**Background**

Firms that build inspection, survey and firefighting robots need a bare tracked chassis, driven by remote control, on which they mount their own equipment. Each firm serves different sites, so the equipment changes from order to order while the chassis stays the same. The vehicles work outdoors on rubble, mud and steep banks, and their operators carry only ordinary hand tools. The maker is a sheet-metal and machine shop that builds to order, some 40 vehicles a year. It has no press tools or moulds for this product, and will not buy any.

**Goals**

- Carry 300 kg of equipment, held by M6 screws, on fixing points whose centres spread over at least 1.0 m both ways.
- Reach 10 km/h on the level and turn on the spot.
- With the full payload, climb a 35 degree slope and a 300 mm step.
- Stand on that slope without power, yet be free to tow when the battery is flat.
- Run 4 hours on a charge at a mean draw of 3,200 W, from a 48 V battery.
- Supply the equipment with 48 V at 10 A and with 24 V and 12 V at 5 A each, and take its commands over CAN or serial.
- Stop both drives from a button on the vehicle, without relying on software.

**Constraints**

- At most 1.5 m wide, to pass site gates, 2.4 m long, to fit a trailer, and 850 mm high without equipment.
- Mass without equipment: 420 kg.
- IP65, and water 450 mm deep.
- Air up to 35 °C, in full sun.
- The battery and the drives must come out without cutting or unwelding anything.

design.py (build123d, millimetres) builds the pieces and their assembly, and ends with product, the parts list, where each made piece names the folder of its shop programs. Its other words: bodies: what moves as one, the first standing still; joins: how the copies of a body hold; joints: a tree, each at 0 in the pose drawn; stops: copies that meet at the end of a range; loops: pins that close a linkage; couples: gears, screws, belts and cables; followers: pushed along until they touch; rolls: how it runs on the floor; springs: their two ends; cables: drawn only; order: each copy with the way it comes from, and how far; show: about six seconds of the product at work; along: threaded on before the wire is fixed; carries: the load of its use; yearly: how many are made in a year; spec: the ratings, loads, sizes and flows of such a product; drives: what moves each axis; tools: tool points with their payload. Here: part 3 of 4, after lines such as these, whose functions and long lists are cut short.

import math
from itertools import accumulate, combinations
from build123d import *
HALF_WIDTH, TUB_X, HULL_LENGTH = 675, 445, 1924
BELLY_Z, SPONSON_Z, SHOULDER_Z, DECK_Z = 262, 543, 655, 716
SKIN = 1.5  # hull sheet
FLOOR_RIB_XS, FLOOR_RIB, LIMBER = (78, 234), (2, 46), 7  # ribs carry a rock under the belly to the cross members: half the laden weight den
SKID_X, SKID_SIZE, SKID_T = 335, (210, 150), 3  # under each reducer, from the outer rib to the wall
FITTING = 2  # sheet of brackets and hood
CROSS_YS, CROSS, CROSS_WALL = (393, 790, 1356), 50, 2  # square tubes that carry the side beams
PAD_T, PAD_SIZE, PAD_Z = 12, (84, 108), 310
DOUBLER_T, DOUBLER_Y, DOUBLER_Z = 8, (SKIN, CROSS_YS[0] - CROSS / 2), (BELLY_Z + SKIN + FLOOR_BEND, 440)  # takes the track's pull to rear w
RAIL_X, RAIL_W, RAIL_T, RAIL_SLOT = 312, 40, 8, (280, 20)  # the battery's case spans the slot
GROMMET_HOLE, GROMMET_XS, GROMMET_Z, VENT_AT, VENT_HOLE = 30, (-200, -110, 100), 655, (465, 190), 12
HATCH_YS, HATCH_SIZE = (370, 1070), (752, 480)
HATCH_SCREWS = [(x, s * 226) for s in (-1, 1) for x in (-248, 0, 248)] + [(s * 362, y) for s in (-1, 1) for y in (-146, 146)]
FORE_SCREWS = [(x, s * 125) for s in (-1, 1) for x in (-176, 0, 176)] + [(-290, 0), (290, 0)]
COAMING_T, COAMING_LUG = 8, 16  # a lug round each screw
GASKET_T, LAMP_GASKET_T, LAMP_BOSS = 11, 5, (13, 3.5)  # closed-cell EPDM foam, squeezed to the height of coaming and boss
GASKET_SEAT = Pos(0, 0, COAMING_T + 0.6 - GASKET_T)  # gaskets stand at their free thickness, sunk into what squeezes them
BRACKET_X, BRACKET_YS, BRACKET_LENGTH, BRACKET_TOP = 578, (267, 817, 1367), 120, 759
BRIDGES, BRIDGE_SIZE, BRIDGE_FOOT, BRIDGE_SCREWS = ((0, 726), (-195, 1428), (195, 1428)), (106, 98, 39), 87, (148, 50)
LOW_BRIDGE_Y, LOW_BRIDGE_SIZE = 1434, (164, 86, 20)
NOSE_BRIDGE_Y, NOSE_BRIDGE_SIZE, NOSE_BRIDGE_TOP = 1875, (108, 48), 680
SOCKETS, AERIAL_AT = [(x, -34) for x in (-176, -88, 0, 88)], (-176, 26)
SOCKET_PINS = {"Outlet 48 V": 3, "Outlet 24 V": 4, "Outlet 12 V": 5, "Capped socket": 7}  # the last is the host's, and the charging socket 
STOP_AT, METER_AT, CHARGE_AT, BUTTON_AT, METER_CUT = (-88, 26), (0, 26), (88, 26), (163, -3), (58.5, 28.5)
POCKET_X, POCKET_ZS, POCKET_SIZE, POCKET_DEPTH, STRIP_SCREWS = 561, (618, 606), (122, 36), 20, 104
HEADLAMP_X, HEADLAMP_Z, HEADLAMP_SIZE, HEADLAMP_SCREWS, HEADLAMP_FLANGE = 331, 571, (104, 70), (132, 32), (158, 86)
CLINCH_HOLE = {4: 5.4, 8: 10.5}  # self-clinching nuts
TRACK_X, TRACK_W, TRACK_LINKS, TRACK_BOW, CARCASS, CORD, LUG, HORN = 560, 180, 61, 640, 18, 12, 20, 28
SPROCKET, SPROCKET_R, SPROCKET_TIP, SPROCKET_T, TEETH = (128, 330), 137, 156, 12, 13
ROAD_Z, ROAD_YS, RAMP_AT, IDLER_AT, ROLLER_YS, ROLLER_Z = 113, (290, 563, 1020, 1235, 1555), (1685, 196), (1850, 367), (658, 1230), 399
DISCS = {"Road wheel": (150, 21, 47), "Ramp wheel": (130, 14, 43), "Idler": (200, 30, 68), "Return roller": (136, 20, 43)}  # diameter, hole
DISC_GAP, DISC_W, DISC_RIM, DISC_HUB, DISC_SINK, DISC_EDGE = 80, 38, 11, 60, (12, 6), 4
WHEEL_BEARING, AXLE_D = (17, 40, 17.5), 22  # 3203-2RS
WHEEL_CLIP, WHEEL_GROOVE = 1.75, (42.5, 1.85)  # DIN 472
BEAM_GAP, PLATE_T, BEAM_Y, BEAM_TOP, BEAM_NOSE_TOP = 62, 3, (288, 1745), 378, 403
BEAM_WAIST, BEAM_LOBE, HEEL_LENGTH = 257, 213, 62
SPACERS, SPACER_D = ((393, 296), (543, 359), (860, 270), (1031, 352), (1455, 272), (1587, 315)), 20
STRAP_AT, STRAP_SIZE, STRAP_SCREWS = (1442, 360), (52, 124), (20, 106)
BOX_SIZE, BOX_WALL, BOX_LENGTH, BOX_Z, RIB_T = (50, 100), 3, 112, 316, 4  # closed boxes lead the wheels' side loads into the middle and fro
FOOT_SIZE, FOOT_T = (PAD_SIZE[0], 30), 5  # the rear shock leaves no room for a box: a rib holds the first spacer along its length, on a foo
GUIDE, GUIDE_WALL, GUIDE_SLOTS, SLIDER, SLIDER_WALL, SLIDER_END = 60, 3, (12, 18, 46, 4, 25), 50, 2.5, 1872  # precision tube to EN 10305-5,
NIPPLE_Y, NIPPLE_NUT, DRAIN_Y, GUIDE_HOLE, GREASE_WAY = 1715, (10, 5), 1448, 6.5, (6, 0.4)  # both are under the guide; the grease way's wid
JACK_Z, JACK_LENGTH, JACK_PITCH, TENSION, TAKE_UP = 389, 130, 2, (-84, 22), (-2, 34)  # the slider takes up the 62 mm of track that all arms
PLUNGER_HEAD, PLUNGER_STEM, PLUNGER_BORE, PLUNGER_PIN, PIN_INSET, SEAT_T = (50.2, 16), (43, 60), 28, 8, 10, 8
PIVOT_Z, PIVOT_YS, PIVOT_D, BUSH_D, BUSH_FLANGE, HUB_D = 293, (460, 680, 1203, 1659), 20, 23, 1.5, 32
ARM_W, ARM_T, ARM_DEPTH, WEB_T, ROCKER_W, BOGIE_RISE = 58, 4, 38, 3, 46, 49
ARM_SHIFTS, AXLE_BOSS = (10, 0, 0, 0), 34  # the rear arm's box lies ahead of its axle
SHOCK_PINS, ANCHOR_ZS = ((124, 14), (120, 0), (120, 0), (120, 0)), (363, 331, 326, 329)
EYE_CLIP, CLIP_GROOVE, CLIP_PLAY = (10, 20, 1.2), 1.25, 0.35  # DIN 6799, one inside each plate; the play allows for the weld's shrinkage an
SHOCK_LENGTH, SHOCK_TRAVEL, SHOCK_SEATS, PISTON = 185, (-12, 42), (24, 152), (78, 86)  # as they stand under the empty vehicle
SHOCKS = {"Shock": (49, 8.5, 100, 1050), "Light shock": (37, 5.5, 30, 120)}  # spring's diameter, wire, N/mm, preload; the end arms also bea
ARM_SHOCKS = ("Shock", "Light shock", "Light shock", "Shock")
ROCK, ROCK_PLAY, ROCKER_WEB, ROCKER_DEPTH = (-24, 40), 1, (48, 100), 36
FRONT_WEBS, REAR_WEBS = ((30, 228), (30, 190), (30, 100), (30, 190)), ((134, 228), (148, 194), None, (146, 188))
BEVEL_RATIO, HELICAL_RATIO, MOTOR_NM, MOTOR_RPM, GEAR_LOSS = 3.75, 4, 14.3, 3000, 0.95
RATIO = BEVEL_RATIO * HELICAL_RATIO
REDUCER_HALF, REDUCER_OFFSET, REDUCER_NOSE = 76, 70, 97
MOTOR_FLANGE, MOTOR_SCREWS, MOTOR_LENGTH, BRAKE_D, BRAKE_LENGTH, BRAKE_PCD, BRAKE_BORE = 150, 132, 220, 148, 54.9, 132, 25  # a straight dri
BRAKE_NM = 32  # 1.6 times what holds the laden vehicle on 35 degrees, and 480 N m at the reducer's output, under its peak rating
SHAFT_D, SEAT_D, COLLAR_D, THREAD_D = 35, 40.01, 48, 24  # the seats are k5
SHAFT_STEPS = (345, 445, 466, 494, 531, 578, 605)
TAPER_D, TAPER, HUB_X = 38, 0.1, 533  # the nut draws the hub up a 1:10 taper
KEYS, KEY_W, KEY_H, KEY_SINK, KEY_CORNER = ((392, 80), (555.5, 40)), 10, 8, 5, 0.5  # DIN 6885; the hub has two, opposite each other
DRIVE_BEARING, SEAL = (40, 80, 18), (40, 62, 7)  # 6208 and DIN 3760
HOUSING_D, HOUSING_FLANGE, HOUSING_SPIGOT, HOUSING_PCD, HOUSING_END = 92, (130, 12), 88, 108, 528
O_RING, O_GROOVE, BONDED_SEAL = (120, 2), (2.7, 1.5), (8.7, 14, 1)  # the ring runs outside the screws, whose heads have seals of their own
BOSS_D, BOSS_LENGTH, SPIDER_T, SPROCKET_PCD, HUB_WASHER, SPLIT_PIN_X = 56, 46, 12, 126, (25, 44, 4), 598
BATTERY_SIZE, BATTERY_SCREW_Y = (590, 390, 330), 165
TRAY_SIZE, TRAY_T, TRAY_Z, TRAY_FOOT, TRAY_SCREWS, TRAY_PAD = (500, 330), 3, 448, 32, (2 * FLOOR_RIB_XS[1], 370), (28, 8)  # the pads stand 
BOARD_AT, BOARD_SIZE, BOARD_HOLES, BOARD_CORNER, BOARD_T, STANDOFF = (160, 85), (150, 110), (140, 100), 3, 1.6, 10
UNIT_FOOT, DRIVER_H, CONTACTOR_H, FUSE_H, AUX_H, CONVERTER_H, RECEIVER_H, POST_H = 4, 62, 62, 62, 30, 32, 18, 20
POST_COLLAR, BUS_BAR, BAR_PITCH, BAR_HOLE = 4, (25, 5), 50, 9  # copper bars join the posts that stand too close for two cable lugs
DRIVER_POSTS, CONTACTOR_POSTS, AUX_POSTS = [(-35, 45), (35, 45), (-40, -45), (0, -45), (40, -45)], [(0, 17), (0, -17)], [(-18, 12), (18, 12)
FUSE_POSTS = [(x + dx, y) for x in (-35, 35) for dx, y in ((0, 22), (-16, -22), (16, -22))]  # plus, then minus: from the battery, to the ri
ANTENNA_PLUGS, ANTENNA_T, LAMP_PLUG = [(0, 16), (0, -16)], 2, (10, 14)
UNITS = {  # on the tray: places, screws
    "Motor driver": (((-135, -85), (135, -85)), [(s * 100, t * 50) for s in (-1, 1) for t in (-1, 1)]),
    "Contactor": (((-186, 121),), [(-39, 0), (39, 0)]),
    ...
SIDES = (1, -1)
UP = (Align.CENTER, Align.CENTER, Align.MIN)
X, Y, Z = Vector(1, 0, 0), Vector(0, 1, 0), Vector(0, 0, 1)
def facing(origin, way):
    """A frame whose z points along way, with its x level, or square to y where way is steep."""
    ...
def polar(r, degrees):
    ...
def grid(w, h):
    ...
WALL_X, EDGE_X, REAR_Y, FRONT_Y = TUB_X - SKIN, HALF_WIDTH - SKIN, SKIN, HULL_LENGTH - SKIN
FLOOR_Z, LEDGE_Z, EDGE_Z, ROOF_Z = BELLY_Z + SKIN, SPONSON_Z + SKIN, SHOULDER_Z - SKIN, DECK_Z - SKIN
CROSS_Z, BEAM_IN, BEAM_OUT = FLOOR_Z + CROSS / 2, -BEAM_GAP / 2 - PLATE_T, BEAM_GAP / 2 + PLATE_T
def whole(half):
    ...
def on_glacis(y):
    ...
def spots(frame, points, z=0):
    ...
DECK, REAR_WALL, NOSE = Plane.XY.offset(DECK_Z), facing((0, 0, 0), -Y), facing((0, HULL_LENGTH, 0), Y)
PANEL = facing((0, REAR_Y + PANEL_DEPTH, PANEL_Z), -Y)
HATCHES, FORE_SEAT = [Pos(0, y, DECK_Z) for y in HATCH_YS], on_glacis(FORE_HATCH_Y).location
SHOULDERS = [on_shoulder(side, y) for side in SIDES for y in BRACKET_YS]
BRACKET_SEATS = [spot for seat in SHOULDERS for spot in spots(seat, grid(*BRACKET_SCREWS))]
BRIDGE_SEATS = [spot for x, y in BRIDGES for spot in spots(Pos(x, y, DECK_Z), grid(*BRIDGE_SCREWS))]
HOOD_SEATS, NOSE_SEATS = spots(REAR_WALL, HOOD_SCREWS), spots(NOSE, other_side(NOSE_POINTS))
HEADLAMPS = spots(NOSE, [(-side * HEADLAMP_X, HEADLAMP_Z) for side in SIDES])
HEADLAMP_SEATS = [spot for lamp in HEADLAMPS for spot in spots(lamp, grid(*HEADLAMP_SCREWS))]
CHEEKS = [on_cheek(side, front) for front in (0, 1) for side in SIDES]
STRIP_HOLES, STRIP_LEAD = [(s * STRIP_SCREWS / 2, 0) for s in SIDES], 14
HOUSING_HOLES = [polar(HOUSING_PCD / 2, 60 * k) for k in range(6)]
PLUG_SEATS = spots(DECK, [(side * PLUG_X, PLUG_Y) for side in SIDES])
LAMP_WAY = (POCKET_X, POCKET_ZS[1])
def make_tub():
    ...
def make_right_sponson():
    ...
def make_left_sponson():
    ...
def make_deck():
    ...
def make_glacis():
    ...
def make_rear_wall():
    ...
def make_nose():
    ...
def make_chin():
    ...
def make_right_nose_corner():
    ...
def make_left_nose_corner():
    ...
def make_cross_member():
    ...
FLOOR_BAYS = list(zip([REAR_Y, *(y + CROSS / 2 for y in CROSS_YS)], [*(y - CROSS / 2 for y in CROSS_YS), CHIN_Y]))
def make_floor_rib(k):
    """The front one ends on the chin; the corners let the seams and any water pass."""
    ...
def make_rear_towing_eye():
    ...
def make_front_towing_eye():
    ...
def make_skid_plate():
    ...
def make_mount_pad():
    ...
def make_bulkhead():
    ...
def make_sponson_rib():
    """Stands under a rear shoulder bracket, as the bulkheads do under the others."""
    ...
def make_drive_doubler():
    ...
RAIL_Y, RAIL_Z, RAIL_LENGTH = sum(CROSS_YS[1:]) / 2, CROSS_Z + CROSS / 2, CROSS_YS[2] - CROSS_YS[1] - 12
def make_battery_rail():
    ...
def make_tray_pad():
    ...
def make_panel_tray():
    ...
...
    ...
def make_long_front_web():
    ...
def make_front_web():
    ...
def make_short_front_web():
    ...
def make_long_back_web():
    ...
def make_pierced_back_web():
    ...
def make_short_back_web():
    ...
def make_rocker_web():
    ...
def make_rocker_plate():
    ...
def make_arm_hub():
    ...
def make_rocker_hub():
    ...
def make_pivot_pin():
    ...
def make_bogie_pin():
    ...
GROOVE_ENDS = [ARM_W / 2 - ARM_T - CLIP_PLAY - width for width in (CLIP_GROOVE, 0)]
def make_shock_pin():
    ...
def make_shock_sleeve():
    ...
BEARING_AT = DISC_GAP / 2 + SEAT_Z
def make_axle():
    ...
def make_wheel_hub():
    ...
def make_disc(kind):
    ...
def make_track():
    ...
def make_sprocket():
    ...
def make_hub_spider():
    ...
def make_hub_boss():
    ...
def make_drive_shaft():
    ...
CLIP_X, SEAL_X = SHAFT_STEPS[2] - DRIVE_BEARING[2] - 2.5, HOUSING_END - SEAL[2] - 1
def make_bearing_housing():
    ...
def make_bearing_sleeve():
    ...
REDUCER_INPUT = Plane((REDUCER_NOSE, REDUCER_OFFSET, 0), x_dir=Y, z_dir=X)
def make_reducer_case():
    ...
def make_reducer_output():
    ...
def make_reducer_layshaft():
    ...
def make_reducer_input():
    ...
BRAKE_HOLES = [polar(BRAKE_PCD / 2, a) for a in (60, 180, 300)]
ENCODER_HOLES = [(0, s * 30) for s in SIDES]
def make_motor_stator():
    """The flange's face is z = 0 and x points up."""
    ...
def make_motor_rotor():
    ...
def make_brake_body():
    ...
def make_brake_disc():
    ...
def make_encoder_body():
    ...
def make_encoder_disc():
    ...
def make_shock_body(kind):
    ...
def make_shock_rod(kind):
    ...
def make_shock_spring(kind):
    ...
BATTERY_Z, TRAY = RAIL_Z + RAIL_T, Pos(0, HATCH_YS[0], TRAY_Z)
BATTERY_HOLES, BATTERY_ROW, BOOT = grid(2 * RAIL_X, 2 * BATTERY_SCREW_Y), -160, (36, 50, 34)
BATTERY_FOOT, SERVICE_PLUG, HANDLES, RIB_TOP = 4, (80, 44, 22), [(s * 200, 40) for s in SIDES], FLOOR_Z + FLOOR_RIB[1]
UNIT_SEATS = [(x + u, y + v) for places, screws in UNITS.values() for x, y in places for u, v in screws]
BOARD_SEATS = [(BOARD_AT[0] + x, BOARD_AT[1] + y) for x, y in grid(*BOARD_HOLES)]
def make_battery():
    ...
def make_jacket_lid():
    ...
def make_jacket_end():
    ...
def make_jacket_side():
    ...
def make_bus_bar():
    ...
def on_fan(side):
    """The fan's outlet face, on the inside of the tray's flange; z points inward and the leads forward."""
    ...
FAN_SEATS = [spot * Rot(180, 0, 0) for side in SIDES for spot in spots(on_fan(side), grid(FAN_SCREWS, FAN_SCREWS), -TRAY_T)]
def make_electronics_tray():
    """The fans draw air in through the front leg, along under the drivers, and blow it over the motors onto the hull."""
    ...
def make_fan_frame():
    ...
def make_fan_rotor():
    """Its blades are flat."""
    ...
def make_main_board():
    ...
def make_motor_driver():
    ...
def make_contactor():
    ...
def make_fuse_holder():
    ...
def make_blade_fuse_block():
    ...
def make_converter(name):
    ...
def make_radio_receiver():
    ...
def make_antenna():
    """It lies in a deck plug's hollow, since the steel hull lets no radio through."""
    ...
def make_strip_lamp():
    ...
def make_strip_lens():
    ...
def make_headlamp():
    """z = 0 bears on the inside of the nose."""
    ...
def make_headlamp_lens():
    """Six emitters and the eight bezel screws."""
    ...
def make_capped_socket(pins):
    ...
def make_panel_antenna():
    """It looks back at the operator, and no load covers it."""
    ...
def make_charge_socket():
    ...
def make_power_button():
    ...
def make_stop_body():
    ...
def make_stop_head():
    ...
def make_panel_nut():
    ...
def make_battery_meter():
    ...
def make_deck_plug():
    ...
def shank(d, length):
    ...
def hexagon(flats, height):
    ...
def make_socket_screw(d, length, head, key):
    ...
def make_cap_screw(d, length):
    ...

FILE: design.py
def make_button_screw(d, length):
    head, high = 1.75 * d, 0.55 * d  # ISO 7380
    return make_socket_screw(d, length, [(head, 0), (head, 0.15 * high), (0.9 * head, 0.42 * high), (0.72 * head, 0.74 * high), (0.45 * head, high)], {4: 2.5, 6: 4, 8: 5}[d])


def make_hatch_screw():
    return make_socket_screw(6, 8.4, [(12, 0), (12, 1.6), (10, 1.6), (10, 7), (9, 7.6)], 5)


def make_hex_bolt(d, length, flats, height, flange=0):
    with BuildPart() as bolt:
        add([hexagon(flats, height), shank(d, length)])
        if flange:
            add(turned([(0, 0), (flange, 0), (flange, 0.15 * d), (flats, 0.32 * d), (0, 0.32 * d)]))
    return bolt.part


def make_nut(d, flats, height, collar=()):
    with BuildPart() as nut:
        add(hexagon(flats, height))
        if collar:
            Cylinder(collar[0] / 2, collar[1], align=UP)
        Hole(d / 2)
    return nut.part


def make_castle_nut():
    with BuildPart() as nut:
        add(make_nut(THREAD_D, 36, 12, (34, 19)))
        with Locations((0, 0, 12.25)), PolarLocations(0, 3, 0, 180):
            Box(40, 5.5, 7, align=UP, mode=Mode.SUBTRACT)
    return nut.part


def make_split_pin():
    with BuildPart() as pin:
        Cylinder(2.3, 42, rotation=(0, 90, 0))
        with Locations((22, 0, 0)):
            Torus(3, 1.6, rotation=(90, 0, 0))
    return pin.part


def make_clinch_nut(d, body, height, neck):
    return turned([(d, -neck), (CLINCH_HOLE[d], -neck), (CLINCH_HOLE[d], 0), (body, 0), (body, height), (d, height)])


def make_closed_nut(d, body, height, neck):
    with BuildPart() as nut:
        add(make_clinch_nut(d, body, height, neck))
        with Locations((0, 0, height)):
            Cylinder(body / 2, 1.5, align=UP)
    return nut.part


def make_cable_grommet():
    hole, half = GROMMET_HOLE, SKIN / 2
    return turned([(hole - 6, 3), (hole + 6, 3), (hole + 6, half), (hole, half), (hole, -half), (hole + 3, -half), (hole - 1, -4), (hole - 6, -4)])


def make_vent():
    """Its membrane lets the warmed air out of the sealed hull."""
    hole = VENT_HOLE
    return turned([(0, 5), (17, 5), (19, 3), (19, 0), (hole, 0), (hole, -SKIN), (hole + 1.5, -SKIN), (hole - 2, -6), (hole - 5, -6), (hole - 5, 3), (0, 3)])


def make_lamp_grommet():
    hole, bore = STRIP_LEAD, LAMP_PLUG[0] - 0.2
    return turned([(bore, 1.5), (hole + 4, 1.5), (hole + 4, 0), (hole, 0), (hole, -SKIN), (hole + 2, -SKIN), (hole - 1, -5), (bore, -5)])


def make_ring(bore, outside, width):
    return turned([(bore, 0), (outside, 0), (outside, width), (bore, width)])


def make_bearing_ring(size, outer):
    bore, outside, width = size
    race, lip = bore + 0.32 * (outside - bore), outside - 0.25 * (outside - bore)
    if not outer:
        return make_ring(bore, race, width)
    return turned([(race + 0.1, 0.6), (lip, 0.6), (lip, 0), (outside, 0), (outside, width), (lip, width), (lip, width - 0.6), (race + 0.1, width - 0.6)])


def make_bush():
    return turned([(PIVOT_D, -15), (BUSH_D - 0.4, -15), (BUSH_D + 0.05, -14.4), (BUSH_D + 0.05, 0), (30, 0), (30, BUSH_FLANGE), (PIVOT_D + 2, BUSH_FLANGE), (PIVOT_D, 0.5)])


def make_shaft_seal():
    d, outside, w = SEAL
    return turned([(d, 0.3), (d + 3, 0), (outside, 0), (outside, w), (outside - 5, w), (outside - 6, 2), (d + 4, 2), (d + 5, 6.5), (d + 3, 6.6), (d, 5), (d + 2.8, 2), (d, 0.8)])


def make_circlip(groove, t, width):
    with BuildPart() as clip:
        Cylinder(groove / 2 - 0.05, t, align=UP)
        with Locations((0, -0.7)):
            Hole(groove / 2 - width)
        with Locations((0, -groove / 2)):
            Box(groove / 8, 20, 10, mode=Mode.SUBTRACT)
    return clip.part


def make_o_ring():
    with BuildPart() as ring:
        Torus(sum(O_RING) / 2, O_RING[1] / 2)
    return ring.part


def make_key(length):
    with BuildPart() as key:
        with BuildSketch():
            SlotOverall(length, KEY_W)
        extrude(amount=KEY_H)
        chamfer(key.faces().filter_by(Plane.XY).edges(), KEY_CORNER)
    return key.part


def make_dowel(d, length):
    return turned([(0, 0), (0.8 * d, 0), (d, 0.1 * d), (d, length - 0.1 * d), (0.8 * d, length), (0, length)])


def make_weld_nut(d, side, height):
    with BuildPart() as nut:
        Box(side, side, height, align=UP)
        chamfer(nut.edges().filter_by(Axis.Z), 1.5)
        Hole(d / 2)
    return nut.part


def make_eye_clip():
    groove, outside, t = EYE_CLIP
    with BuildPart() as clip:
        with BuildSketch():
            Circle(outside / 2)
            Circle(groove / 2, mode=Mode.SUBTRACT)
            Rectangle(0.85 * groove, outside, align=(Align.CENTER, Align.MIN), mode=Mode.SUBTRACT)
        extrude(amount=t)
    return clip.part


def make_grease_nipple():
    with BuildPart() as nipple:  # DIN 71412 A
        add([hexagon(7, 3), shank(6, 5.5), turned([(0, 3), (6, 3), (4.9, 4.4), (4.9, 5.8), (6.5, 6.8), (6.5, 7.9), (3.2, 10.5), (0, 10.5)])])
    return nipple.part


def make_fan_screw():
    return turned([(0, 4.6), (7, 4.6), (10.4, 2.6), (10.4, 0), (5.5, 0), (5.5, -5.1), (1.1, -9.5), (0, -9.5)])


# ---- where the copies stand; the right side comes first
def beam(side, out, place, way=1):
    """A frame at a distance outward from a track's middle, with z pointing outward (way 1) or inward."""
    return facing((side * (TRACK_X + out), *place), side * way * X).location


def on_shaft(side, x, way=1):
    return beam(side, x - TRACK_X, SPROCKET, way)


def on_arm(side, k, x=0, y=0, z=0):
    return arm_frame(side * TRACK_X, k).location * Pos(x, y, z)


def on_web(side, k, span, face):
    return on_arm(side, k, sum(span) / 2, ARM_SHIFTS[k] + face * (ARM_DEPTH - WEB_T - 1) / 2) * Rot(90, 0, 0)


def on_rocker_leg(side, leg):
    frame = across(side * TRACK_X, BOGIE_AT, (leg * BOGIE_HALF, -BOGIE_RISE))
    return frame.location * Pos(sum(ROCKER_WEB) / 2, leg * (ROCKER_DEPTH - WEB_T - 1) / 2) * Rot(90, 0, 0)


def on_shock(side, k):
    return Plane((side * TRACK_X, *ANCHORS[k]), x_dir=X, z_dir=Vector(0, *EYES[k]) - Vector(0, *ANCHORS[k])).location


def on_heel(side):
    a, b = (Vector(side * TRACK_X, *p) for p in BEAM_HEEL)
    return Plane(a + (b - a).normalized() * (HEEL_LENGTH / 2 + 3), x_dir=X, z_dir=X.cross(a - b)).location


def on_rib(side, y, z, way=1):
    """In the middle of what is welded across the beam, with z along it."""
    return facing((side * (TRACK_X - RIB_T / 2), y, z), way * Y).location


def in_guide(side, y):
    return facing((side * GUIDE_X, y, GUIDE_Z), Y).location


def on_reducer(side):
    return across(side * (WALL_X - DOUBLER_T - REDUCER_HALF), SPROCKET).location


def on_motor(side, z=0):
    return on_reducer(side) * REDUCER_INPUT.location * Pos(0, 0, z)


def on_unit(name):
    return spots(TRAY, UNITS[name][0])


def both(piece, place):
    return [place(side) * piece for side in SIDES]


def at(places, piece, lift=Location()):
    return [place * lift * piece for place in places]


FLIP = Rot(180, 0, 0)
ARMS = [(side, k) for side in SIDES for k in range(4)]
WHEELS = [(side, k, way) for side in SIDES for k in range(len(STATIONS)) for way in SIDES]
POCKETS = [cheek.offset(-POCKET_DEPTH).location for cheek in CHEEKS]
POCKET_SEATS = [spot for pocket in POCKETS for spot in spots(pocket, STRIP_HOLES)]

SKIN_SEATS = BRACKET_SEATS + BRIDGE_SEATS + HOOD_SEATS
HATCH_SEATS = [spot for seat, screws in zip([*HATCHES, FORE_SEAT], [HATCH_SCREWS] * 2 + [FORE_SCREWS]) for spot in spots(seat, screws, COAMING_T + SKIN)]
BULKHEADS, RIBS = [Plane.XZ.offset(-y).location for y in CROSS_YS[1:]], [facing((0, BRACKET_YS[0], 0), -side * Y).location for side in SIDES]
GROMMETS = [(f"Bulkhead-{k}", spot) for k, bulkhead in enumerate(BULKHEADS, 1) for spot in spots(bulkhead, whole([LAMP_WAY]) + [(x, GROMMET_Z) for x in GROMMET_XS] * (k == 1))]
GROMMETS += [(f"Sponson rib-{k}", rib * Pos(*LAMP_WAY)) for k, rib in enumerate(RIBS, 1)]
TRAY_FEET = spots(Pos(0, HATCH_YS[0], RIB_TOP), grid(*TRAY_SCREWS))
BAR_Z = DRIVER_H + POST_COLLAR
BARS = [on_unit(name)[0] * Pos(x, y - BAR_PITCH / 2, BAR_Z + BUS_BAR[1] / 2) for name, (x, y) in (("Contactor", CONTACTOR_POSTS[1]), ("Fuse holder", FUSE_POSTS[2]), ("Fuse holder", FUSE_POSTS[5]))]
BATTERY = Pos(0, RAIL_Y, BATTERY_Z)
POSTS = [spot for name, posts in (("Motor driver", DRIVER_POSTS), ("Contactor", CONTACTOR_POSTS), ("Fuse holder", FUSE_POSTS)) for seat in on_unit(name) for spot in spots(seat, posts, BAR_Z)]
SPIDER_X, DRIVE_SEATS = TRACK_X - (SPROCKET_T + SPIDER_T) / 2, (SHAFT_STEPS[2] - DRIVE_BEARING[2], SHAFT_STEPS[3])
HOUSING_SEATS = [spot for side in SIDES for spot in spots(on_shaft(side, TUB_X + HOUSING_FLANGE[1]), HOUSING_HOLES)]
SPROCKET_HOLES = [polar(SPROCKET_PCD / 2, a) for a in (60, 180, 300)]


def on_wheel(side, k, way, out):
    return beam(side, way * out, STATIONS[k][1], way)


def floor_ribs(k):
    return at([across(side * x, (FLOOR_BAYS[k][0], FLOOR_Z)).location for side in SIDES for x in FLOOR_RIB_XS], make_floor_rib(k))


def on_pack(way, size):
    """The middle of the upper edge of one of the battery's walls."""
    return BATTERY * facing(way * (size / 2) + Z * BATTERY_SIZE[2], way).location * Rot(0, 0, 180 * (way.X < 0))


def panel_socket(name):
    return spots(PANEL, SOCKETS)[list(SOCKET_PINS).index(name)] * make_capped_socket(SOCKET_PINS[name])


def on_post(post):
    """On its collar, or on the bus bar that lies there."""
    return post * Pos(0, 0, BUS_BAR[1] * any((bar.position - post.position).length < BAR_PITCH / 2 + 1 for bar in BARS))


def under_guide(side, drop=0):
    return Pos(side * GUIDE_X, NIPPLE_Y, GUIDE_Z - GUIDE / 2 - drop) * FLIP


def discs(kind):
    return at([on_wheel(*wheel, DISC_GAP / 2) for wheel in WHEELS if STATIONS[wheel[1]][0] == kind], make_disc(kind))


def arm_plates(k):
    return at([on_arm(side, k, z=face * (ARM_W - ARM_T) / 2) for side in SIDES for face in SIDES], make_arm_plate(k))


def on_clip(side, k, way):
    """Its mouth looks to the arm's front."""
    return on_arm(side, k, *SHOCK_PINS[k], side * way * sum(GROOVE_ENDS) / 2 - EYE_CLIP[2] / 2)


def shocks_of(kind):
    return [on_shock(side, k) for side, k in ARMS if ARM_SHOCKS[k] == kind]


def through_beam(places, out, way=1):
    return [beam(side, out, place, way) for side in SIDES for place in places]


def at_both_ends(places, out):
    return [beam(side, way * out, place, way) for side in SIDES for place in places for way in SIDES]


if __name__ == "__main__":
    assembly = Compound(children=[
        Location() * make_tub(),  # Tub-1
        Location() * make_right_sponson(),  # Right sponson-1
        Location() * make_left_sponson(),  # Left sponson-1
        Location() * make_deck(),  # Deck-1
        Location() * make_glacis(),  # Glacis-1
        Location() * make_rear_wall(),  # Rear wall-1
        Location() * make_nose(),  # Nose-1
        Location() * make_chin(),  # Chin-1
        Location() * make_right_nose_corner(),  # Right nose corner-1
        Location() * make_left_nose_corner(),  # Left nose corner-1
        *at([Pos(0, y, CROSS_Z) for y in CROSS_YS], make_cross_member()),  # Cross member
        *at([across(side * (TRACK_X + BEAM_IN - PAD_T / 2), (y, PAD_Z)).location for side in SIDES for y in CROSS_YS], make_mount_pad()),  # Mount pad
        *floor_ribs(0),  # Rear floor rib
        *floor_ribs(1),  # Middle floor rib
        *floor_ribs(2),  # Battery floor rib
        *floor_ribs(3),  # Front floor rib
        *both(make_skid_plate(), lambda side: Pos(side * SKID_X, SPROCKET[0], BELLY_Z)),  # Skid plate
        Plane((0, FLOOR_BAYS[0][1], FLOOR_Z), x_dir=-Y, z_dir=-X).location * make_rear_towing_eye(),  # Rear towing eye-1
        Plane((0, FLOOR_BAYS[3][0], FLOOR_Z), x_dir=Y, z_dir=X).location * make_front_towing_eye(),  # Front towing eye-1
        *at(BULKHEADS, make_bulkhead()),  # Bulkhead
        *at(RIBS, make_sponson_rib()),  # Sponson rib
        *at([spot for _, spot in GROMMETS], make_cable_grommet()),  # Cable grommet
        *both(make_vent(), lambda side: Pos(side * VENT_AT[0], VENT_AT[1], SPONSON_Z) * FLIP),  # Vent
        *both(make_drive_doubler(), lambda side: across(side * (WALL_X - DOUBLER_T / 2), SPROCKET).location),  # Drive doubler
        *both(make_battery_rail(), lambda side: Pos(side * RAIL_X, RAIL_Y, RAIL_Z)),  # Battery rail
        PANEL.location * make_panel_tray(),  # Panel tray-1
        *at(POCKETS, make_lamp_pocket()),  # Lamp pocket
        *at(HATCHES, make_coaming()),  # Coaming
        FORE_SEAT * make_fore_coaming(),  # Fore coaming-1
        *at(HATCHES, make_gasket(), GASKET_SEAT),  # Gasket
        FORE_SEAT * GASKET_SEAT * make_fore_gasket(),  # Fore gasket-1
        *at(HATCHES, make_hatch(), Pos(0, 0, COAMING_T)),  # Hatch
        FORE_SEAT * Pos(0, 0, COAMING_T) * make_fore_hatch(),  # Fore hatch-1
        *at(HATCH_SEATS, make_hatch_screw()),  # Hatch screw
        *at([Location(seat.origin) * Rot(0, 0, 180 * (seat.origin.X < 0)) for seat in SHOULDERS], make_shoulder_bracket()),  # Shoulder bracket
        *at(spots(DECK, BRIDGES), make_bridge_bracket()),  # Bridge bracket
        Pos(0, LOW_BRIDGE_Y, DECK_Z) * make_low_bridge(),  # Low bridge-1
        Location(on_glacis(NOSE_BRIDGE_Y).origin) * make_nose_bridge(),  # Nose bridge-1
        Location() * make_hood(),  # Hood-1
        *at(PLUG_SEATS, make_deck_plug()),  # Deck plug
        PLUG_SEATS[0] * Pos(0, 0, 1) * make_antenna(),  # Antenna-1
        *at(SKIN_SEATS + NOSE_SEATS, make_closed_nut(8, 12.7, 13, 1.4), Pos(0, 0, -SKIN) * FLIP),  # Hull clinch nut
        *at([seat * Pos(0, 0, FITTING) for seat in SKIN_SEATS + HEADLAMP_SEATS] + NOSE_SEATS, make_button_screw(8, 12)),  # Button screw
        *at([lamp * Rot(0, 0, turn) * Pos(HEADLAMP_SCREWS[0] / 2, 0) for lamp in HEADLAMPS for turn in (180, 0)], make_headlamp_strip()),  # Headlamp strip
        *at(HEADLAMPS, make_headlamp(), Pos(0, 0, -SKIN)),  # Headlamp
        *at(HEADLAMPS, make_headlamp_gasket(), Pos(0, 0, 0.2 - SKIN - LAMP_GASKET_T)),  # Headlamp gasket
        *at(HEADLAMPS, make_headlamp_lens(), Pos(0, 0, -SKIN)),  # Headlamp LEDs
        *at(POCKETS, make_lamp_grommet()),  # Lamp grommet
        *at(POCKETS, make_strip_lamp()),  # Strip lamp
        *at(POCKETS, make_strip_lens()),  # Strip lamp LEDs
        *at(POCKET_SEATS, make_button_screw(4, 14), Pos(0, 0, 8)),  # Lamp screw
        *at(POCKET_SEATS, make_closed_nut(4, 7.9, 7, 0.9), Pos(0, 0, -SKIN) * FLIP),  # Lamp clinch nut
        *at(spots(TRAY, UNIT_SEATS, -TRAY_T), make_clinch_nut(4, 7.9, 2, 0.9), FLIP),  # Small clinch nut
        panel_socket("Outlet 48 V"),  # Outlet 48 V-1
        panel_socket("Outlet 24 V"),  # Outlet 24 V-1
        panel_socket("Outlet 12 V"),  # Outlet 12 V-1
        panel_socket("Capped socket"),  # Capped socket-1
        *at(spots(PANEL, [AERIAL_AT]), make_panel_antenna()),  # Panel antenna
        *at(spots(PANEL, [CHARGE_AT]), make_charge_socket()),  # Charge socket
        *at(spots(PANEL, [BUTTON_AT]), make_power_button()),  # Power button
        *at(spots(PANEL, [STOP_AT]), make_stop_body()),  # Stop button
        *at(spots(PANEL, [STOP_AT]), make_stop_head()),  # Stop button head
        *at(spots(PANEL, [*SOCKETS, AERIAL_AT, CHARGE_AT, BUTTON_AT, STOP_AT], -SKIN), make_panel_nut(), FLIP),  # Panel nut
        *at(spots(PANEL, [METER_AT]), make_battery_meter()),  # Battery meter
        *both(make_inner_plate(), lambda side: across(side * (TRACK_X + BEAM_IN + PLATE_T / 2), (0, 0)).location),  # Inner plate
        *both(make_outer_plate(), lambda side: across(side * (TRACK_X + BEAM_OUT - PLATE_T / 2), (0, 0)).location),  # Outer plate
        *both(make_beam_cover(), lambda side: Pos(side * TRACK_X, 0, BEAM_TOP)),  # Beam cover
        *at([Pos(side * (TRACK_X - (BEAM_GAP - BOX_SIZE[0]) / 2), y, BOX_Z) * Rot(0, 0, 180 * (side < 0)) for side in SIDES for y in CROSS_YS[1:]], make_mount_box()),  # Mount box
        *at([on_rib(side, y, BOX_Z) for side in SIDES for y in RIB_YS], make_box_rib()),  # Box rib
        *at(through_beam([(CROSS_YS[0], FOOT_Z)], (FOOT_T - BEAM_GAP) / 2), make_mount_foot()),  # Mount foot
        *both(make_mount_rib(), lambda side: on_rib(side, CROSS_YS[0], FOOT_Z, side)),  # Mount rib
        *both(make_guide_tube(), lambda side: Pos(side * GUIDE_X, GUIDE_Y, GUIDE_Z)),  # Guide tube
        *both(make_guide_liner(), lambda side: Pos(side * GUIDE_X, GUIDE_Y, GUIDE_Z)),  # Guide liner
        *both(make_wiper(), lambda side: in_guide(side, GUIDE_Y + WIPER_Y)),  # Wiper
        *both(make_weld_nut(6, *NIPPLE_NUT), under_guide),  # Nipple nut
        *both(make_grease_nipple(), lambda side: under_guide(side, NIPPLE_NUT[1])),  # Grease nipple
        *both(make_heel_plate(), on_heel),  # Heel plate
        *at(through_beam(SPACERS, 0), make_spacer()),  # Spacer
        *at(through_beam(SPACERS, BEAM_OUT), make_cap_screw(10, 80)),  # Beam screw
        *at(through_beam(SPACERS[1:], BEAM_IN, -1), make_weld_nut(10, 17, 8)),  # Beam nut
        *at([beam(side, BEAM_IN + PLATE_T + (BOX_WALL if y > RIB_YS[0] else FOOT_T), (y, z)) for side in SIDES for y, z in MOUNTS], make_cap_screw(10, 20)),  # Mount screw
        *both(make_thrust_block(), lambda side: on_rib(side, BLOCK_FRONT, JACK_Z, -1)),  # Thrust block
        *both(make_strap_backing(), lambda side: across(side * (TRACK_X + (BEAM_GAP - RIB_T) / 2), (0, 0)).location),  # Strap backing
        *at(through_beam([STRAP_AT], BEAM_OUT), make_strap()),  # Strap
        *at(through_beam(STRAP_HOLES, BEAM_OUT + PLATE_T), make_button_screw(6, 10)),  # Strap screw
        *both(make_slider(), lambda side: Pos(side * GUIDE_X, IDLER_AT[0], GUIDE_Z)),  # Slider
        *both(make_spring_seat(), lambda side: in_guide(side, SEAT_Y)),  # Spring seat
        *both(make_tensioner_spring(), lambda side: in_guide(side, SPRING_Y)),  # Tensioner spring
        *both(make_plunger(), lambda side: in_guide(side, PLUNGER_Y)),  # Plunger
        *both(make_dowel(PLUNGER_PIN, SLIDER), lambda side: facing((side * GUIDE_X - SLIDER / 2, PLUNGER_Y + PLUNGER_PIN_Z, GUIDE_Z), X).location),  # Plunger pin
        *both(make_hex_bolt(16, JACK_LENGTH, 24, 10), lambda side: on_rib(side, PLUNGER_Y - JACK_LENGTH, JACK_Z, -1)),  # Tension screw
        *both(make_nut(16, 24, 8), lambda side: on_rib(side, BLOCK_BACK, JACK_Z, -1)),  # Lock nut
        *arm_plates(0),  # Rear arm plate
        *arm_plates(1),  # Second arm plate
        *arm_plates(2),  # Bogie arm plate
        *arm_plates(3),  # Front arm plate
        *at([on_stop(side * TRACK_X, leg) for side in SIDES for leg in SIDES], make_bogie_stop()),  # Bogie stop
        *both(make_long_front_web(), lambda side: on_web(side, 0, FRONT_WEBS[0], 1)),  # Long front web
        *at([on_web(side, k, FRONT_WEBS[k], 1) for side in SIDES for k in (1, 3)], make_front_web()),  # Front web
        *both(make_short_front_web(), lambda side: on_web(side, 2, FRONT_WEBS[2], 1)),  # Short front web
        *both(make_long_back_web(), lambda side: on_web(side, 0, REAR_WEBS[0], -1)),  # Long back web
        *both(make_pierced_back_web(), lambda side: on_web(side, 1, REAR_WEBS[1], -1)),  # Pierced back web
        *both(make_short_back_web(), lambda side: on_web(side, 3, REAR_WEBS[3], -1)),  # Short back web
        *at(through_beam(PIVOTS, 0), make_arm_hub()),  # Arm hub
        *at(through_beam(PIVOTS, 0), make_pivot_pin()),  # Pivot pin
        *at(at_both_ends(PIVOTS, ARM_W / 2) + at_both_ends([BOGIE_AT], ROCKER_W / 2), make_bush()),  # Bush
        *at(at_both_ends(PIVOTS, BEAM_OUT) + at_both_ends([BOGIE_AT], ARM_W / 2), make_hex_bolt(12, 25, 16, 11.5, 26.6)),  # Pivot bolt
        *at([across(side * (TRACK_X + s * (ROCKER_W - ARM_T) / 2), BOGIE_AT).location for side in SIDES for s in SIDES], make_rocker_plate()),  # Rocker plate
        *at([on_rocker_leg(side, leg) for side in SIDES for leg in SIDES], make_rocker_web()),  # Rocker web
        *at(through_beam([BOGIE_AT], 0), make_rocker_hub()),  # Rocker hub
        *at(through_beam([BOGIE_AT], 0), make_bogie_pin()),  # Bogie pin
        *at(shocks_of("Shock"), make_shock_body("Shock")),  # Shock body
        *at(shocks_of("Shock"), make_shock_rod("Shock")),  # Shock rod
        *at(shocks_of("Shock"), make_shock_spring("Shock"), Pos(0, 0, SHOCK_SEATS[0])),  # Shock spring
        *at(shocks_of("Light shock"), make_shock_body("Light shock")),  # Light shock body
        *at(shocks_of("Light shock"), make_shock_rod("Light shock")),  # Light shock rod
        *at(shocks_of("Light shock"), make_shock_spring("Light shock"), Pos(0, 0, SHOCK_SEATS[0])),  # Light shock spring
        *at(through_beam(EYES, 0), make_shock_pin()),  # Shock pin
        *at(through_beam(ANCHORS, 0), make_shock_sleeve()),  # Shock sleeve
        *at([on_clip(side, k, way) for side, k in ARMS for way in SIDES], make_eye_clip()),  # Eye clip
        *at(through_beam(ANCHORS, BEAM_OUT), make_cap_screw(8, 80)),  # Shock screw
        *at(through_beam(ANCHORS, BEAM_IN, -1), make_weld_nut(8, 14, 6.5)),  # Shock nut
        *at(through_beam([place for _, place in STATIONS], 0), make_axle()),  # Axle
        *discs("Road wheel"),  # Road wheel
        *discs("Ramp wheel"),  # Ramp wheel
        *discs("Idler"),  # Idler
        *discs("Return roller"),  # Return roller
        *at([on_wheel(*wheel, DISC_GAP / 2) for wheel in WHEELS], make_wheel_hub()),  # Wheel hub
        *at([on_wheel(*wheel, BEARING_AT) for wheel in WHEELS], make_bearing_ring(WHEEL_BEARING, False)),  # Wheel bearing inner
        *at([on_wheel(*wheel, BEARING_AT) for wheel in WHEELS], make_bearing_ring(WHEEL_BEARING, True)),  # Wheel bearing outer
        *at([on_wheel(*wheel, BEARING_AT - WHEEL_CLIP) for wheel in WHEELS], make_circlip(WHEEL_GROOVE[0], WHEEL_CLIP, 3.3)),  # Wheel circlip
        *at([on_wheel(*wheel, BEARING_AT + WHEEL_BEARING[2]) for wheel in WHEELS], make_hex_bolt(10, 20, 15, 9.2, 22.3)),  # Wheel bolt
        *both(make_track(), lambda side: Pos(side * TRACK_X, 0, 0)),  # Track
        *both(make_sprocket(), lambda side: on_shaft(side, TRACK_X)),  # Sprocket
        *both(make_hub_spider(), lambda side: on_shaft(side, SPIDER_X)),  # Hub spider
        *both(make_hub_boss(), lambda side: on_shaft(side, HUB_X + BOSS_LENGTH / 2)),  # Hub boss
        *at([spot for side in SIDES for spot in spots(on_shaft(side, TRACK_X + SPROCKET_T / 2), SPROCKET_HOLES)], make_hex_bolt(12, 25, 18, 7.5)),  # Sprocket bolt
        *both(make_ring(*HUB_WASHER), lambda side: on_shaft(side, HUB_X + BOSS_LENGTH)),  # Hub washer
        *both(make_castle_nut(), lambda side: on_shaft(side, HUB_X + BOSS_LENGTH + HUB_WASHER[2])),  # Castle nut
        *both(make_split_pin(), lambda side: on_shaft(side, SPLIT_PIN_X)),  # Split pin
        *both(make_drive_shaft(), lambda side: on_shaft(side, SHAFT_STEPS[0])),  # Drive shaft
        *both(make_key(KEYS[0][1]), lambda side: on_shaft(side, KEYS[0][0]) * Pos(SHAFT_D / 2 - KEY_SINK, 0) * Rot(0, 90, 0)),  # Reducer key
        *at([on_shaft(side, KEYS[1][0]) * Rot(0, 0, turn) for side in SIDES for turn in (0, 180)], make_key(KEYS[1][1]), Pos(SHAFT_D / 2 - KEY_SINK, 0) * Rot(0, 90, 0)),  # Hub key
        *both(make_bearing_housing(), lambda side: on_shaft(side, TUB_X)),  # Bearing housing
        *at([on_shaft(side, x) for side in SIDES for x in DRIVE_SEATS], make_bearing_ring(DRIVE_BEARING, False)),  # Drive bearing inner
        *at([on_shaft(side, x) for side in SIDES for x in DRIVE_SEATS], make_bearing_ring(DRIVE_BEARING, True)),  # Drive bearing outer
        *both(make_bearing_sleeve(), lambda side: on_shaft(side, sum(SHAFT_STEPS[2:4]) / 2)),  # Bearing sleeve
        *both(make_circlip(83.5, 2.5, 6.7), lambda side: on_shaft(side, CLIP_X)),  # Circlip
        *both(make_shaft_seal(), lambda side: on_shaft(side, SEAL_X + SEAL[2], -1)),  # Shaft seal
        *both(make_o_ring(), lambda side: on_shaft(side, TUB_X + O_GROOVE[1] / 2)),  # Housing O-ring
        *at(HOUSING_SEATS, make_ring(*BONDED_SEAL)),  # Bonded seal
        *at(HOUSING_SEATS, make_cap_screw(8, 35), Pos(0, 0, BONDED_SEAL[2])),  # Housing screw
        *both(make_reducer_case(), on_reducer),  # Reducer case
        *both(make_reducer_output(), on_reducer),  # Reducer output
        *both(make_reducer_layshaft(), lambda side: on_reducer(side) * Pos(0, REDUCER_OFFSET)),  # Reducer layshaft
        *both(make_reducer_input(), on_motor),  # Reducer input
        *both(make_motor_stator(), on_motor),  # Motor stator
        *both(make_motor_rotor(), on_motor),  # Motor rotor
        *at([spot for side in SIDES for spot in spots(on_motor(side, 12), grid(MOTOR_SCREWS, MOTOR_SCREWS))], make_cap_screw(8, 25)),  # Motor screw
        *both(make_brake_body(), lambda side: on_motor(side, MOTOR_LENGTH)),  # Brake body
        *both(make_brake_disc(), lambda side: on_motor(side, MOTOR_LENGTH)),  # Brake disc
        *at([spot for side in SIDES for spot in spots(on_motor(side, MOTOR_LENGTH + BRAKE_LENGTH), BRAKE_HOLES)], make_cap_screw(6, 65)),  # Brake screw
        *both(make_encoder_body(), lambda side: on_motor(side, MOTOR_LENGTH + BRAKE_LENGTH)),  # Encoder body
        *both(make_encoder_disc(), lambda side: on_motor(side, MOTOR_LENGTH + BRAKE_LENGTH)),  # Encoder disc
        BATTERY * make_battery(),  # Battery-1
        BATTERY * Pos(0, 0, BATTERY_SIZE[2]) * make_jacket_lid(),  # Jacket lid-1
        *both(make_jacket_end(), lambda way: on_pack(way * Y, BATTERY_SIZE[1])),  # Jacket end
        *both(make_jacket_side(), lambda side: on_pack(side * X, BATTERY_SIZE[0])),  # Jacket side
        *at(spots(BATTERY, BATTERY_HOLES, BATTERY_FOOT), make_cap_screw(8, 12)),  # Battery screw
        TRAY * make_electronics_tray(),  # Electronics tray-1
        *at(TRAY_FEET, make_tray_pad()),  # Tray pad
        *at(TRAY_FEET, make_cap_screw(6, 10), Pos(0, 0, TRAY_PAD[1] + TRAY_T)),  # Tray screw
        *both(make_fan_frame(), lambda side: TRAY * on_fan(side)),  # Fan frame
        *both(make_fan_rotor(), lambda side: TRAY * on_fan(side)),  # Fan rotor

        *at([TRAY * seat for seat in FAN_SEATS], make_fan_screw()),  # Fan screw
        *at(on_unit("Motor driver"), make_motor_driver()),  # Motor driver
        *at(on_unit("Contactor"), make_contactor()),  # Contactor
        *at(on_unit("Fuse holder"), make_fuse_holder()),  # Fuse holder
        *at(BARS, make_bus_bar()),  # Bus bar
        *at([on_post(post) for post in POSTS], make_nut(8, 13, 8, (17.9, 1.2))),  # Post nut
        *at(on_unit("Blade fuse block"), make_blade_fuse_block()),  # Blade fuse block
        *at(on_unit("Converter 24 V"), make_converter("Converter 24 V")),  # Converter 24 V
        *at(on_unit("Converter 12 V"), make_converter("Converter 12 V")),  # Converter 12 V
        *at(on_unit("Radio receiver"), make_radio_receiver()),  # Radio receiver
        *at(spots(TRAY, UNIT_SEATS, UNIT_FOOT) + [spot for side in SIDES for spot in spots(on_motor(side, MOTOR_LENGTH + BRAKE_LENGTH + 2), ENCODER_HOLES)], make_cap_screw(4, 10)),  # Unit screw
        *at(spots(TRAY, BOARD_SEATS, -TRAY_T), make_ring(3, 4.2, STANDOFF)),  # Standoff
        *at(spots(TRAY, [BOARD_AT], STANDOFF - TRAY_T), make_main_board()),  # Main board
        *at(spots(TRAY, BOARD_SEATS, STANDOFF - TRAY_T + BOARD_T), make_cap_screw(3, 6)),  # Board screw
    ])


# ---- the product
SAND, BLACK, ZINC = "#e2cb80 paint", "blackened steel", "zinc steel"
SHEET, PLATE = "steel DC01", "structural steel S355"
NAMES = {1: "right", -1: "left"}
ARM_NAMES = ("rear arm", "second arm", "bogie arm", "front arm")
CARRIERS = ("rear arm", "second arm", "bogie", "bogie", "front arm", "front arm", "tensioner", None, None)


def made(material, finish, *names):
    return {name: {"folder": name.lower().replace(" ", "_"), "material": material, "finish": finish} for name in names}


def unit(bought, material, finish, grams, *threads):
    return {"bought": bought, "material": material, "finish": finish, "grams": grams, **({"threads": list(threads)} if threads else {})}


def thread(male, d, pitch, start, end, place=(0, 0)):
    return {"male": male, "d": d, "pitch": pitch, "from": [*place, start], "to": [*place, end]}


def each(name, count=1, first=1):
    return [f"{name}-{first + k}" for k in range(count)]


def mine(side, name, count=1):
    """One side's copies of a piece that both sides have count of."""
    return each(name, count, 1 + count * (side < 0))


def ones(side, *names):
    return [mine(side, name)[0] for name in names]


def wheel_parts(side, k, way):
    """Disc, hub, circlip, outer ring, inner ring and bolt."""
    n, kind = WHEELS.index((side, k, way)), STATIONS[k][0]
    disc = sum(STATIONS[wheel[1]][0] == kind for wheel in WHEELS[:n + 1])
    return [f"{kind}-{disc}"] + [f"Wheel {name}-{n + 1}" for name in ("hub", "circlip", "bearing outer", "bearing inner", "bolt")]


def wheel_name(side, k, way):
    return f"{NAMES[side]} {STATIONS[k][0].lower()} {k + 1} {'outer' if way > 0 else 'inner'}"


def axle(side, k):
    return mine(side, "Axle", len(STATIONS))[k]


def arm_parts(side, k):
    """The outer and the inner plate, and what is welded between them."""
    front, name = mine(side, "Front web", 2), ARM_NAMES[k].capitalize()
    webs = (ones(side, "Long front web", "Long back web"), [front[0], *ones(side, "Pierced back web")], [*ones(side, "Short front web"), *mine(side, "Bogie stop", 2)],
            [front[1], *ones(side, "Short back web")])[k]
    axles = [axle(side, n) for n, carrier in enumerate(CARRIERS) if carrier == ARM_NAMES[k]]
    return mine(side, f"{name} plate", 2)[::side], [mine(side, "Arm hub", 4)[k], *webs, *axles]


def rocker_parts(side):
    return mine(side, "Rocker plate", 2), [*ones(side, "Rocker hub"), *mine(side, "Rocker web", 2), axle(side, 2), axle(side, 3)]


def pivot_pair(side, name, k):
    """The outer and the inner bush, bolt or clip of arm k; 4 is the bogie."""
    return each(name, 2, 1 + 2 * (ARMS.index((side, k)) if k < 4 else len(ARMS) + (side < 0)))


def shock(side, k):
    """Body, rod and spring."""
    n = sum(ARM_SHOCKS[arm] == ARM_SHOCKS[k] for _, arm in ARMS[:ARMS.index((side, k)) + 1])
    return [f"{ARM_SHOCKS[k]} {name}-{n}" for name in ("body", "rod", "spring")]


def beam_parts(side):
    """What is welded to the inner plate's outer face."""
    return [*ones(side, "Beam cover", "Heel plate", "Thrust block", "Guide tube", "Mount foot", "Mount rib"), *mine(side, "Mount box", 2), *mine(side, "Box rib", len(RIB_YS)),
            *mine(side, "Spacer", len(SPACERS)), axle(side, 7), axle(side, 8)]


def beam_nuts(side):
    return mine(side, "Beam nut", len(SPACERS) - 1) + mine(side, "Shock nut", 4)


MOTOR = f"brushless DC motor 48 V 4500 W, {MOTOR_RPM} rpm, class F, with Hall sensors, thermistor, keyed 22 mm shaft, {BRAKE_BORE} mm tail and cast-iron brake shield"
REDUCER = f"helical-bevel gearbox reducer {RATIO:g}:1, 220 N m rated, 550 N m peak, 35 mm hollow shaft, aluminium case"
BRAKE = f"spring-applied brake {BRAKE_NM} N m, 24 V 40 W, class F, bore {BRAKE_BORE}, {BRAKE_D} x {BRAKE_LENGTH}, with lockable hand release"
ENCODER = "incremental optical encoder 1000 lines, 5 V, hollow shaft 8, to 100 C"
SHOCK, LIGHT_SHOCK = (f"coil-over shock absorber {SHOCK_LENGTH - SHOCK_TRAVEL[0]} mm, stroke {SHOCK_TRAVEL[1] - SHOCK_TRAVEL[0]}, {rate} N/mm, {preload} N preload, with bump and rebound rubbers"
                      for _, _, rate, preload in SHOCKS.values())
FAN = "axial fan 120 x 120 x 38, 24 V, 185 m3/h"
STOP, STRIP, HEADLAMP = "emergency stop button 22 mm, 40 mm head, twist release, 2 NC, 10 A, IP65", "LED strip lamp 24 V 6 W, IP67, with M8 socket", "LED headlamp 24 V 18 W, flush mount, IP67, with M8 socket"
BARREL = thread(True, 22, 1.5, 0, -14)
FLOOR_RIBS = [f"{bay} floor rib" for bay in ("Rear", "Middle", "Battery", "Front")]


def studs(posts):
    return [thread(True, 8, 1.25, BAR_Z, DRIVER_H + POST_H, post) for post in posts]


# Every screw that has no lock nut, split pin or locking coat goes in with medium threadlocker
pieces = {
    **made(PLATE, SAND, "Tub", "Chin", "Right nose corner", "Left nose corner", *FLOOR_RIBS, "Skid plate", "Rear towing eye", "Front towing eye"),
    **made(SHEET, SAND, "Right sponson", "Left sponson", "Deck", "Glacis", "Rear wall", "Nose", "Bulkhead", "Sponson rib", "Panel tray", "Lamp pocket",
           "Hatch", "Fore hatch", "Shoulder bracket", "Bridge bracket", "Low bridge", "Nose bridge", "Hood", "Headlamp strip"),
    **made(PLATE, SAND, "Cross member", "Mount pad", "Drive doubler", "Battery rail", "Tray pad", "Coaming", "Fore coaming", "Inner plate", "Outer plate", "Beam cover", "Mount box", "Box rib", "Guide tube",
           "Heel plate", "Spacer", "Strap", "Slider", "Spring seat", "Rear arm plate", "Second arm plate", "Bogie arm plate", "Front arm plate", "Bogie stop", "Mount foot", "Mount rib",
           "Thrust block", "Strap backing", "Long front web", "Front web", "Short front web", "Long back web", "Pierced back web", "Short back web", "Arm hub", "Rocker plate", "Rocker web", "Rocker hub", "Axle"),
    **made(PLATE, "black paint", "Hub spider", "Hub boss"),
    **made("wear steel 450 HB", SAND, "Sprocket"),
    **made("alloy steel 42CrMo4", "bright steel", "Drive shaft"),
    **made("steel C45", ZINC, "Pivot pin", "Bogie pin", "Shock pin", "Shock sleeve", "Plunger"),
    **made("spring steel", "black paint", "Tensioner spring"),
    **made("aluminium 6061-T6", "#1e1f22 anodised", "Bearing housing", "Wheel hub"),
    **made("aluminium 6061-T6", "aluminium", "Bearing sleeve"),
    **made("aluminium 5052-H32", "aluminium", "Electronics tray"),
    **made("PA6", "#1b1c1f plastic", *DISCS),
    **made("foam", "black rubber", "Gasket", "Fore gasket", "Headlamp gasket"),
    **made("foam", "#c4c8cc rubber", "Jacket lid", "Jacket end", "Jacket side"),
    **made("PA12", "black plastic", "Guide liner"),
    **made("rubber NBR", "black rubber", "Wiper"),
    **made("copper", "tin", "Bus bar"),
    **made("FR4", "green", "Main board"),
    "Track": unit(f"rubber track {TRACK_W} x 72 x {TRACK_LINKS}, endless belt with steel cords and iron cores", "rubber", "black rubber", 34000),
    "Motor stator": unit(MOTOR, "aluminium 6061-T6", "black paint", 9000, *[thread(False, 6, 1, MOTOR_LENGTH, MOTOR_LENGTH - 14, p) for p in BRAKE_HOLES]),
    "Motor rotor": unit(MOTOR, "steel C45", "bright steel", 3800),
    "Reducer case": unit(REDUCER, "aluminium A380", "grey paint", 7700, *[thread(False, 8, 1.25, s * REDUCER_HALF, s * (REDUCER_HALF - 18), p) for s in SIDES for p in HOUSING_HOLES],
                         *[{"male": False, "d": 8, "pitch": 1.25, "from": [REDUCER_NOSE, REDUCER_OFFSET + y, z], "to": [REDUCER_NOSE - 14, REDUCER_OFFSET + y, z]} for y, z in grid(MOTOR_SCREWS, MOTOR_SCREWS)]),
    "Reducer output": unit(REDUCER, "case-hardening steel 16MnCr5", "bright steel", 3100),
    "Reducer layshaft": unit(REDUCER, "case-hardening steel 16MnCr5", "bright steel", 850),
    "Reducer input": unit(REDUCER, "case-hardening steel 16MnCr5", "bright steel", 350),
    "Brake body": unit(BRAKE, "mild steel S235", ZINC, 4000, *[thread(False, 4, 0.7, BRAKE_LENGTH, BRAKE_LENGTH - 12, p) for p in ENCODER_HOLES]),
    "Brake disc": unit(BRAKE, "aluminium 6061-T6", "black linings", 415),
    "Encoder body": unit(ENCODER, "PA6-GF30", "black plastic", 90),
    "Encoder disc": unit(ENCODER, "stainless steel 304", "stainless steel", 20),
    "Shock body": unit(SHOCK, "aluminium 6061-T6", "black paint", 180),
    "Shock rod": unit(SHOCK, "steel C45", "chrome", 195),
    "Shock spring": unit(SHOCK, "spring steel", "black paint", 540),
    "Light shock body": unit(LIGHT_SHOCK, "aluminium 6061-T6", "black paint", 170),
    "Light shock rod": unit(LIGHT_SHOCK, "steel C45", "chrome", 170),
    "Light shock spring": unit(LIGHT_SHOCK, "spring steel", "black paint", 210),
    "Battery": unit("lithium battery pack 48 V 300 Ah, 600 A peak, with two hoist eyes, protection board, thermistors, its own contactor, a service plug with 600 A fuse and a 40 A charging fuse", "steel DC01", "dark grey paint", 95000),
    "Motor driver": unit("brushless motor driver 48 V, 120 A rated, 280 A peak, CAN in and out, with enable input and derating by the motor's thermistor", "aluminium 6061-T6", "aluminium", 2000,
                         *studs(DRIVER_POSTS)),
    "Contactor": unit("DC contactor 48 V 600 A, coil 24 V, with auxiliary contact, and a precharge relay with its resistor", "PBT-GF30 V0", "black plastic", 750, *studs(CONTACTOR_POSTS)),
    "Fuse holder": unit("two-way fuse holder 600 A, with two 300 A 80 V fuses, minus bar and cover", "PBT-GF30 V0", "black plastic", 700, *studs(FUSE_POSTS)),
    "Post nut": unit("serrated flange nut M8, class 8, zinc plated, DIN 6923", "cold-heading steel C10C", ZINC, 7, thread(False, 8, 1.25, 0, 8)),
    "Blade fuse block": unit("four-way blade fuse block 58 V, with one 15 A and three 10 A fuses, minus bar and cover", "PBT-GF30 V0", "black plastic", 110),
    "Converter 24 V": unit("DC-DC converter 48 V to 24 V, 15 A, with a 7.5 A fused branch", "aluminium A380", "aluminium", 320),
    "Converter 12 V": unit("DC-DC converter 48 V to 12 V, 10 A", "aluminium A380", "aluminium", 300),
    "Fan frame": unit(FAN, "PBT-GF30", "black plastic", 180),
    "Fan rotor": unit(FAN, "PBT-GF30", "dark grey plastic", 124),
    "Radio receiver": unit("radio receiver 2.4 GHz, 5 V, SBUS, two aerial sockets", "ABS", "black plastic", 25),
    "Antenna": unit("patch antenna 2.4 GHz, 30 mm, self-adhesive, with coaxial lead", "FR4", "green", 4),
    "Panel antenna": unit("button antenna 2.4 GHz, 28 mm, 22 mm barrel, IP67, with coaxial lead", "ABS", "black plastic", 20, BARREL),
    "Headlamp": unit(HEADLAMP, "aluminium A380", "black paint", 420, *[thread(False, 8, 1.25, 0, -12, p) for p in grid(*HEADLAMP_SCREWS)]),
    "Headlamp LEDs": unit(HEADLAMP, "PC", "#c9ced6 plastic", 30),
    "Strip lamp": unit(STRIP, "aluminium A380", "#2b2d34 paint", 80),
    "Strip lamp LEDs": unit(STRIP, "PC", "#c9ced6 plastic", 10),
    **{name: unit(f"panel socket 22 mm, {pins} pins, 60 V {15 if pins == 3 else 10} A, IP67, with rubber cap", "PA6", "black plastic", 22, BARREL) for name, pins in SOCKET_PINS.items()},
    "Charge socket": unit("charging socket 22 mm, 2 pins, 60 V 30 A, IP67, with tethered cap", "PA6", "black plastic", 45, BARREL),
    "Power button": unit("panel push button 22 mm, latching, flush, 5 A, IP67", "stainless steel 304", "stainless steel", 34, BARREL),
    "Stop button": unit(STOP, "PA6", "black plastic", 42, BARREL),
    "Stop button head": unit(STOP, "PA6", "#b3202c plastic", 14),
    "Panel nut": unit("panel nut M22 x 1.5", "brass C360", "nickel", 8, thread(False, 22, 1.5, 0, 4)),
    "Battery meter": unit("battery meter 8 to 70 V, LCD, snap-in 58.5 x 28.5, IP65", "ABS", "black plastic", 25),
    "Deck plug": unit("rubber blanking grommet for a 40 mm hole", "rubber EPDM", "black rubber", 9),
    "Lamp grommet": unit("rubber grommet for a 14 mm hole, bore 10, 1.5 mm panel", "rubber EPDM", "black rubber", 0.8),
    "Cable grommet": unit("rubber grommet for a 30 mm hole, 30 x 24, 1.5 mm panel", "rubber EPDM", "black rubber", 3),
    "Vent": unit("snap-in membrane vent for a 12 mm hole, IP67", "rubber EPDM", "black rubber", 2),
    "Wheel bearing inner": unit("ball bearing 3203-2RS C3, double row, 17 x 40 x 17.5", "bearing steel 100Cr6", "bright steel", 34),
    "Wheel bearing outer": unit("ball bearing 3203-2RS C3, double row, 17 x 40 x 17.5", "bearing steel 100Cr6", "bright steel", 62),
    "Drive bearing inner": unit("ball bearing 6208-2RS C3, 40 x 80 x 18", "bearing steel 100Cr6", "bright steel", 130),
    "Drive bearing outer": unit("ball bearing 6208-2RS C3, 40 x 80 x 18", "bearing steel 100Cr6", "bright steel", 240),
    "Bush": unit("flanged composite bush 20 x 23 x 16.5, flange 30", "mild steel strip with sintered bronze and PTFE lining", "tin-plated steel", 15),
    "Shaft seal": unit("rotary shaft seal 40 x 62 x 7, type AS, nbr", "rubber NBR", "black rubber", 27),
    "Circlip": unit("bore circlip DIN 472 80 x 2.5, groove 83.5 x 2.65", "spring steel", BLACK, 24) | {"flexible": True},
    "Wheel circlip": unit("bore circlip DIN 472 40 x 1.75, groove 42.5 x 1.85", "spring steel", ZINC, 5) | {"flexible": True},
    "Housing O-ring": {"bought": "ORING 120x2"},
    "Bonded seal": unit("bonded seal M8, 8.7 x 14 x 1, nitrile, 400 bar", "mild steel S235", ZINC, 0.6),
    "Beam nut": unit("square weld nut M10, DIN 928, plain steel", "cold-heading steel C10C", SAND, 13, thread(False, 10, 1.5, 0, 8)),
    "Shock nut": unit("square weld nut M8, DIN 928, plain steel", "cold-heading steel C10C", SAND, 7, thread(False, 8, 1.25, 0, 6.5)),
    "Nipple nut": unit("square weld nut M6, DIN 928, plain steel", "cold-heading steel C10C", SAND, 3, thread(False, 6, 1, 0, NIPPLE_NUT[1])),
    "Grease nipple": unit("straight cone-head greaser M6 x 1, 7 across flats", "mild steel S235", ZINC, 3.1, thread(True, 6, 1, 0, -5.5)),
    "Reducer key": unit("parallel key DIN6885 A 10 x 8 x 80, steel C45", "steel C45", "bright steel", 48),
    "Hub key": unit("parallel key DIN6885 A 10 x 8 x 40, steel C45", "steel C45", "bright steel", 23),
    "Castle nut": unit("castle nut DIN 979 M24 x 2", "steel C45", BLACK, 75, thread(False, THREAD_D, 2, 0, 19)),
    "Split pin": unit("cotter with a round eye, 5 x 40, zinc-plated steel", "mild steel S235", ZINC, 6),
    "Hatch screw": unit("socket screw M6 x 10 with captive washer, ISO 10644, A2", "stainless steel 304", "stainless steel", 6, thread(True, 6, 1, 0, -8.4)),
    "Hull clinch nut": unit("closed-end self-clinching nut M8, for a 10.5 hole", "mild steel S235", ZINC, 9, thread(False, 8, 1.25, -1.4, 13)),
    "Lamp clinch nut": unit("closed-end self-clinching nut M4, for a 5.4 hole", "mild steel S235", ZINC, 2.5, thread(False, 4, 0.7, -0.9, 7)),
    "Wheel bolt": unit("hex flange bolt M10 x 20, class 8.8, black zinc, DIN 6921", "bolt steel 23MnB4", BLACK, 28, thread(True, 10, 1.5, 0, -20)),
    "Pivot bolt": unit("hex flange bolt M12 x 25, class 8.8, black zinc, DIN 6921", "bolt steel 23MnB4", BLACK, 46, thread(True, 12, 1.75, 0, -25)),
    "Beam screw": {"bought": "ISO4762 M10x80", "finish": SAND},
    "Eye clip": {"bought": f"DIN6799 {EYE_CLIP[0]}", "finish": ZINC},
    **{name: {"bought": size, "finish": BLACK} for name, size in (("Button screw", "ISO7380 M8x12"), ("Lamp screw", "ISO7380 M4x14"), ("Strap screw", "ISO7380 M6x10"),
                                                                  ("Shock screw", "ISO4762 M8x80"), ("Sprocket bolt", "ISO4017 M12x25"))},
    **{name: {"bought": size} for name, size in (("Small clinch nut", "CLINCH M4"), ("Mount screw", "ISO4762 M10x20"), ("Tension screw", f"ISO4017 M16x{JACK_LENGTH}"), ("Lock nut", "ISO4035 M16"),
                                                 ("Plunger pin", f"ISO2338 {PLUNGER_PIN}x{SLIDER}"), ("Hub washer", "ISO7089 M24"), ("Fan screw", "TAPPING 5.5x9.5"),
                                                 ("Housing screw", "ISO4762 M8x35"), ("Motor screw", "ISO4762 M8x25"), ("Brake screw", "ISO4762 M6x65"), ("Battery screw", "ISO4762 M8x12"),
                                                 ("Tray screw", "ISO4762 M6x10"), ("Unit screw", "ISO4762 M4x10"), ("Standoff", "STANDOFF M3x10"), ("Board screw", "ISO4762 M3x6"))},
}
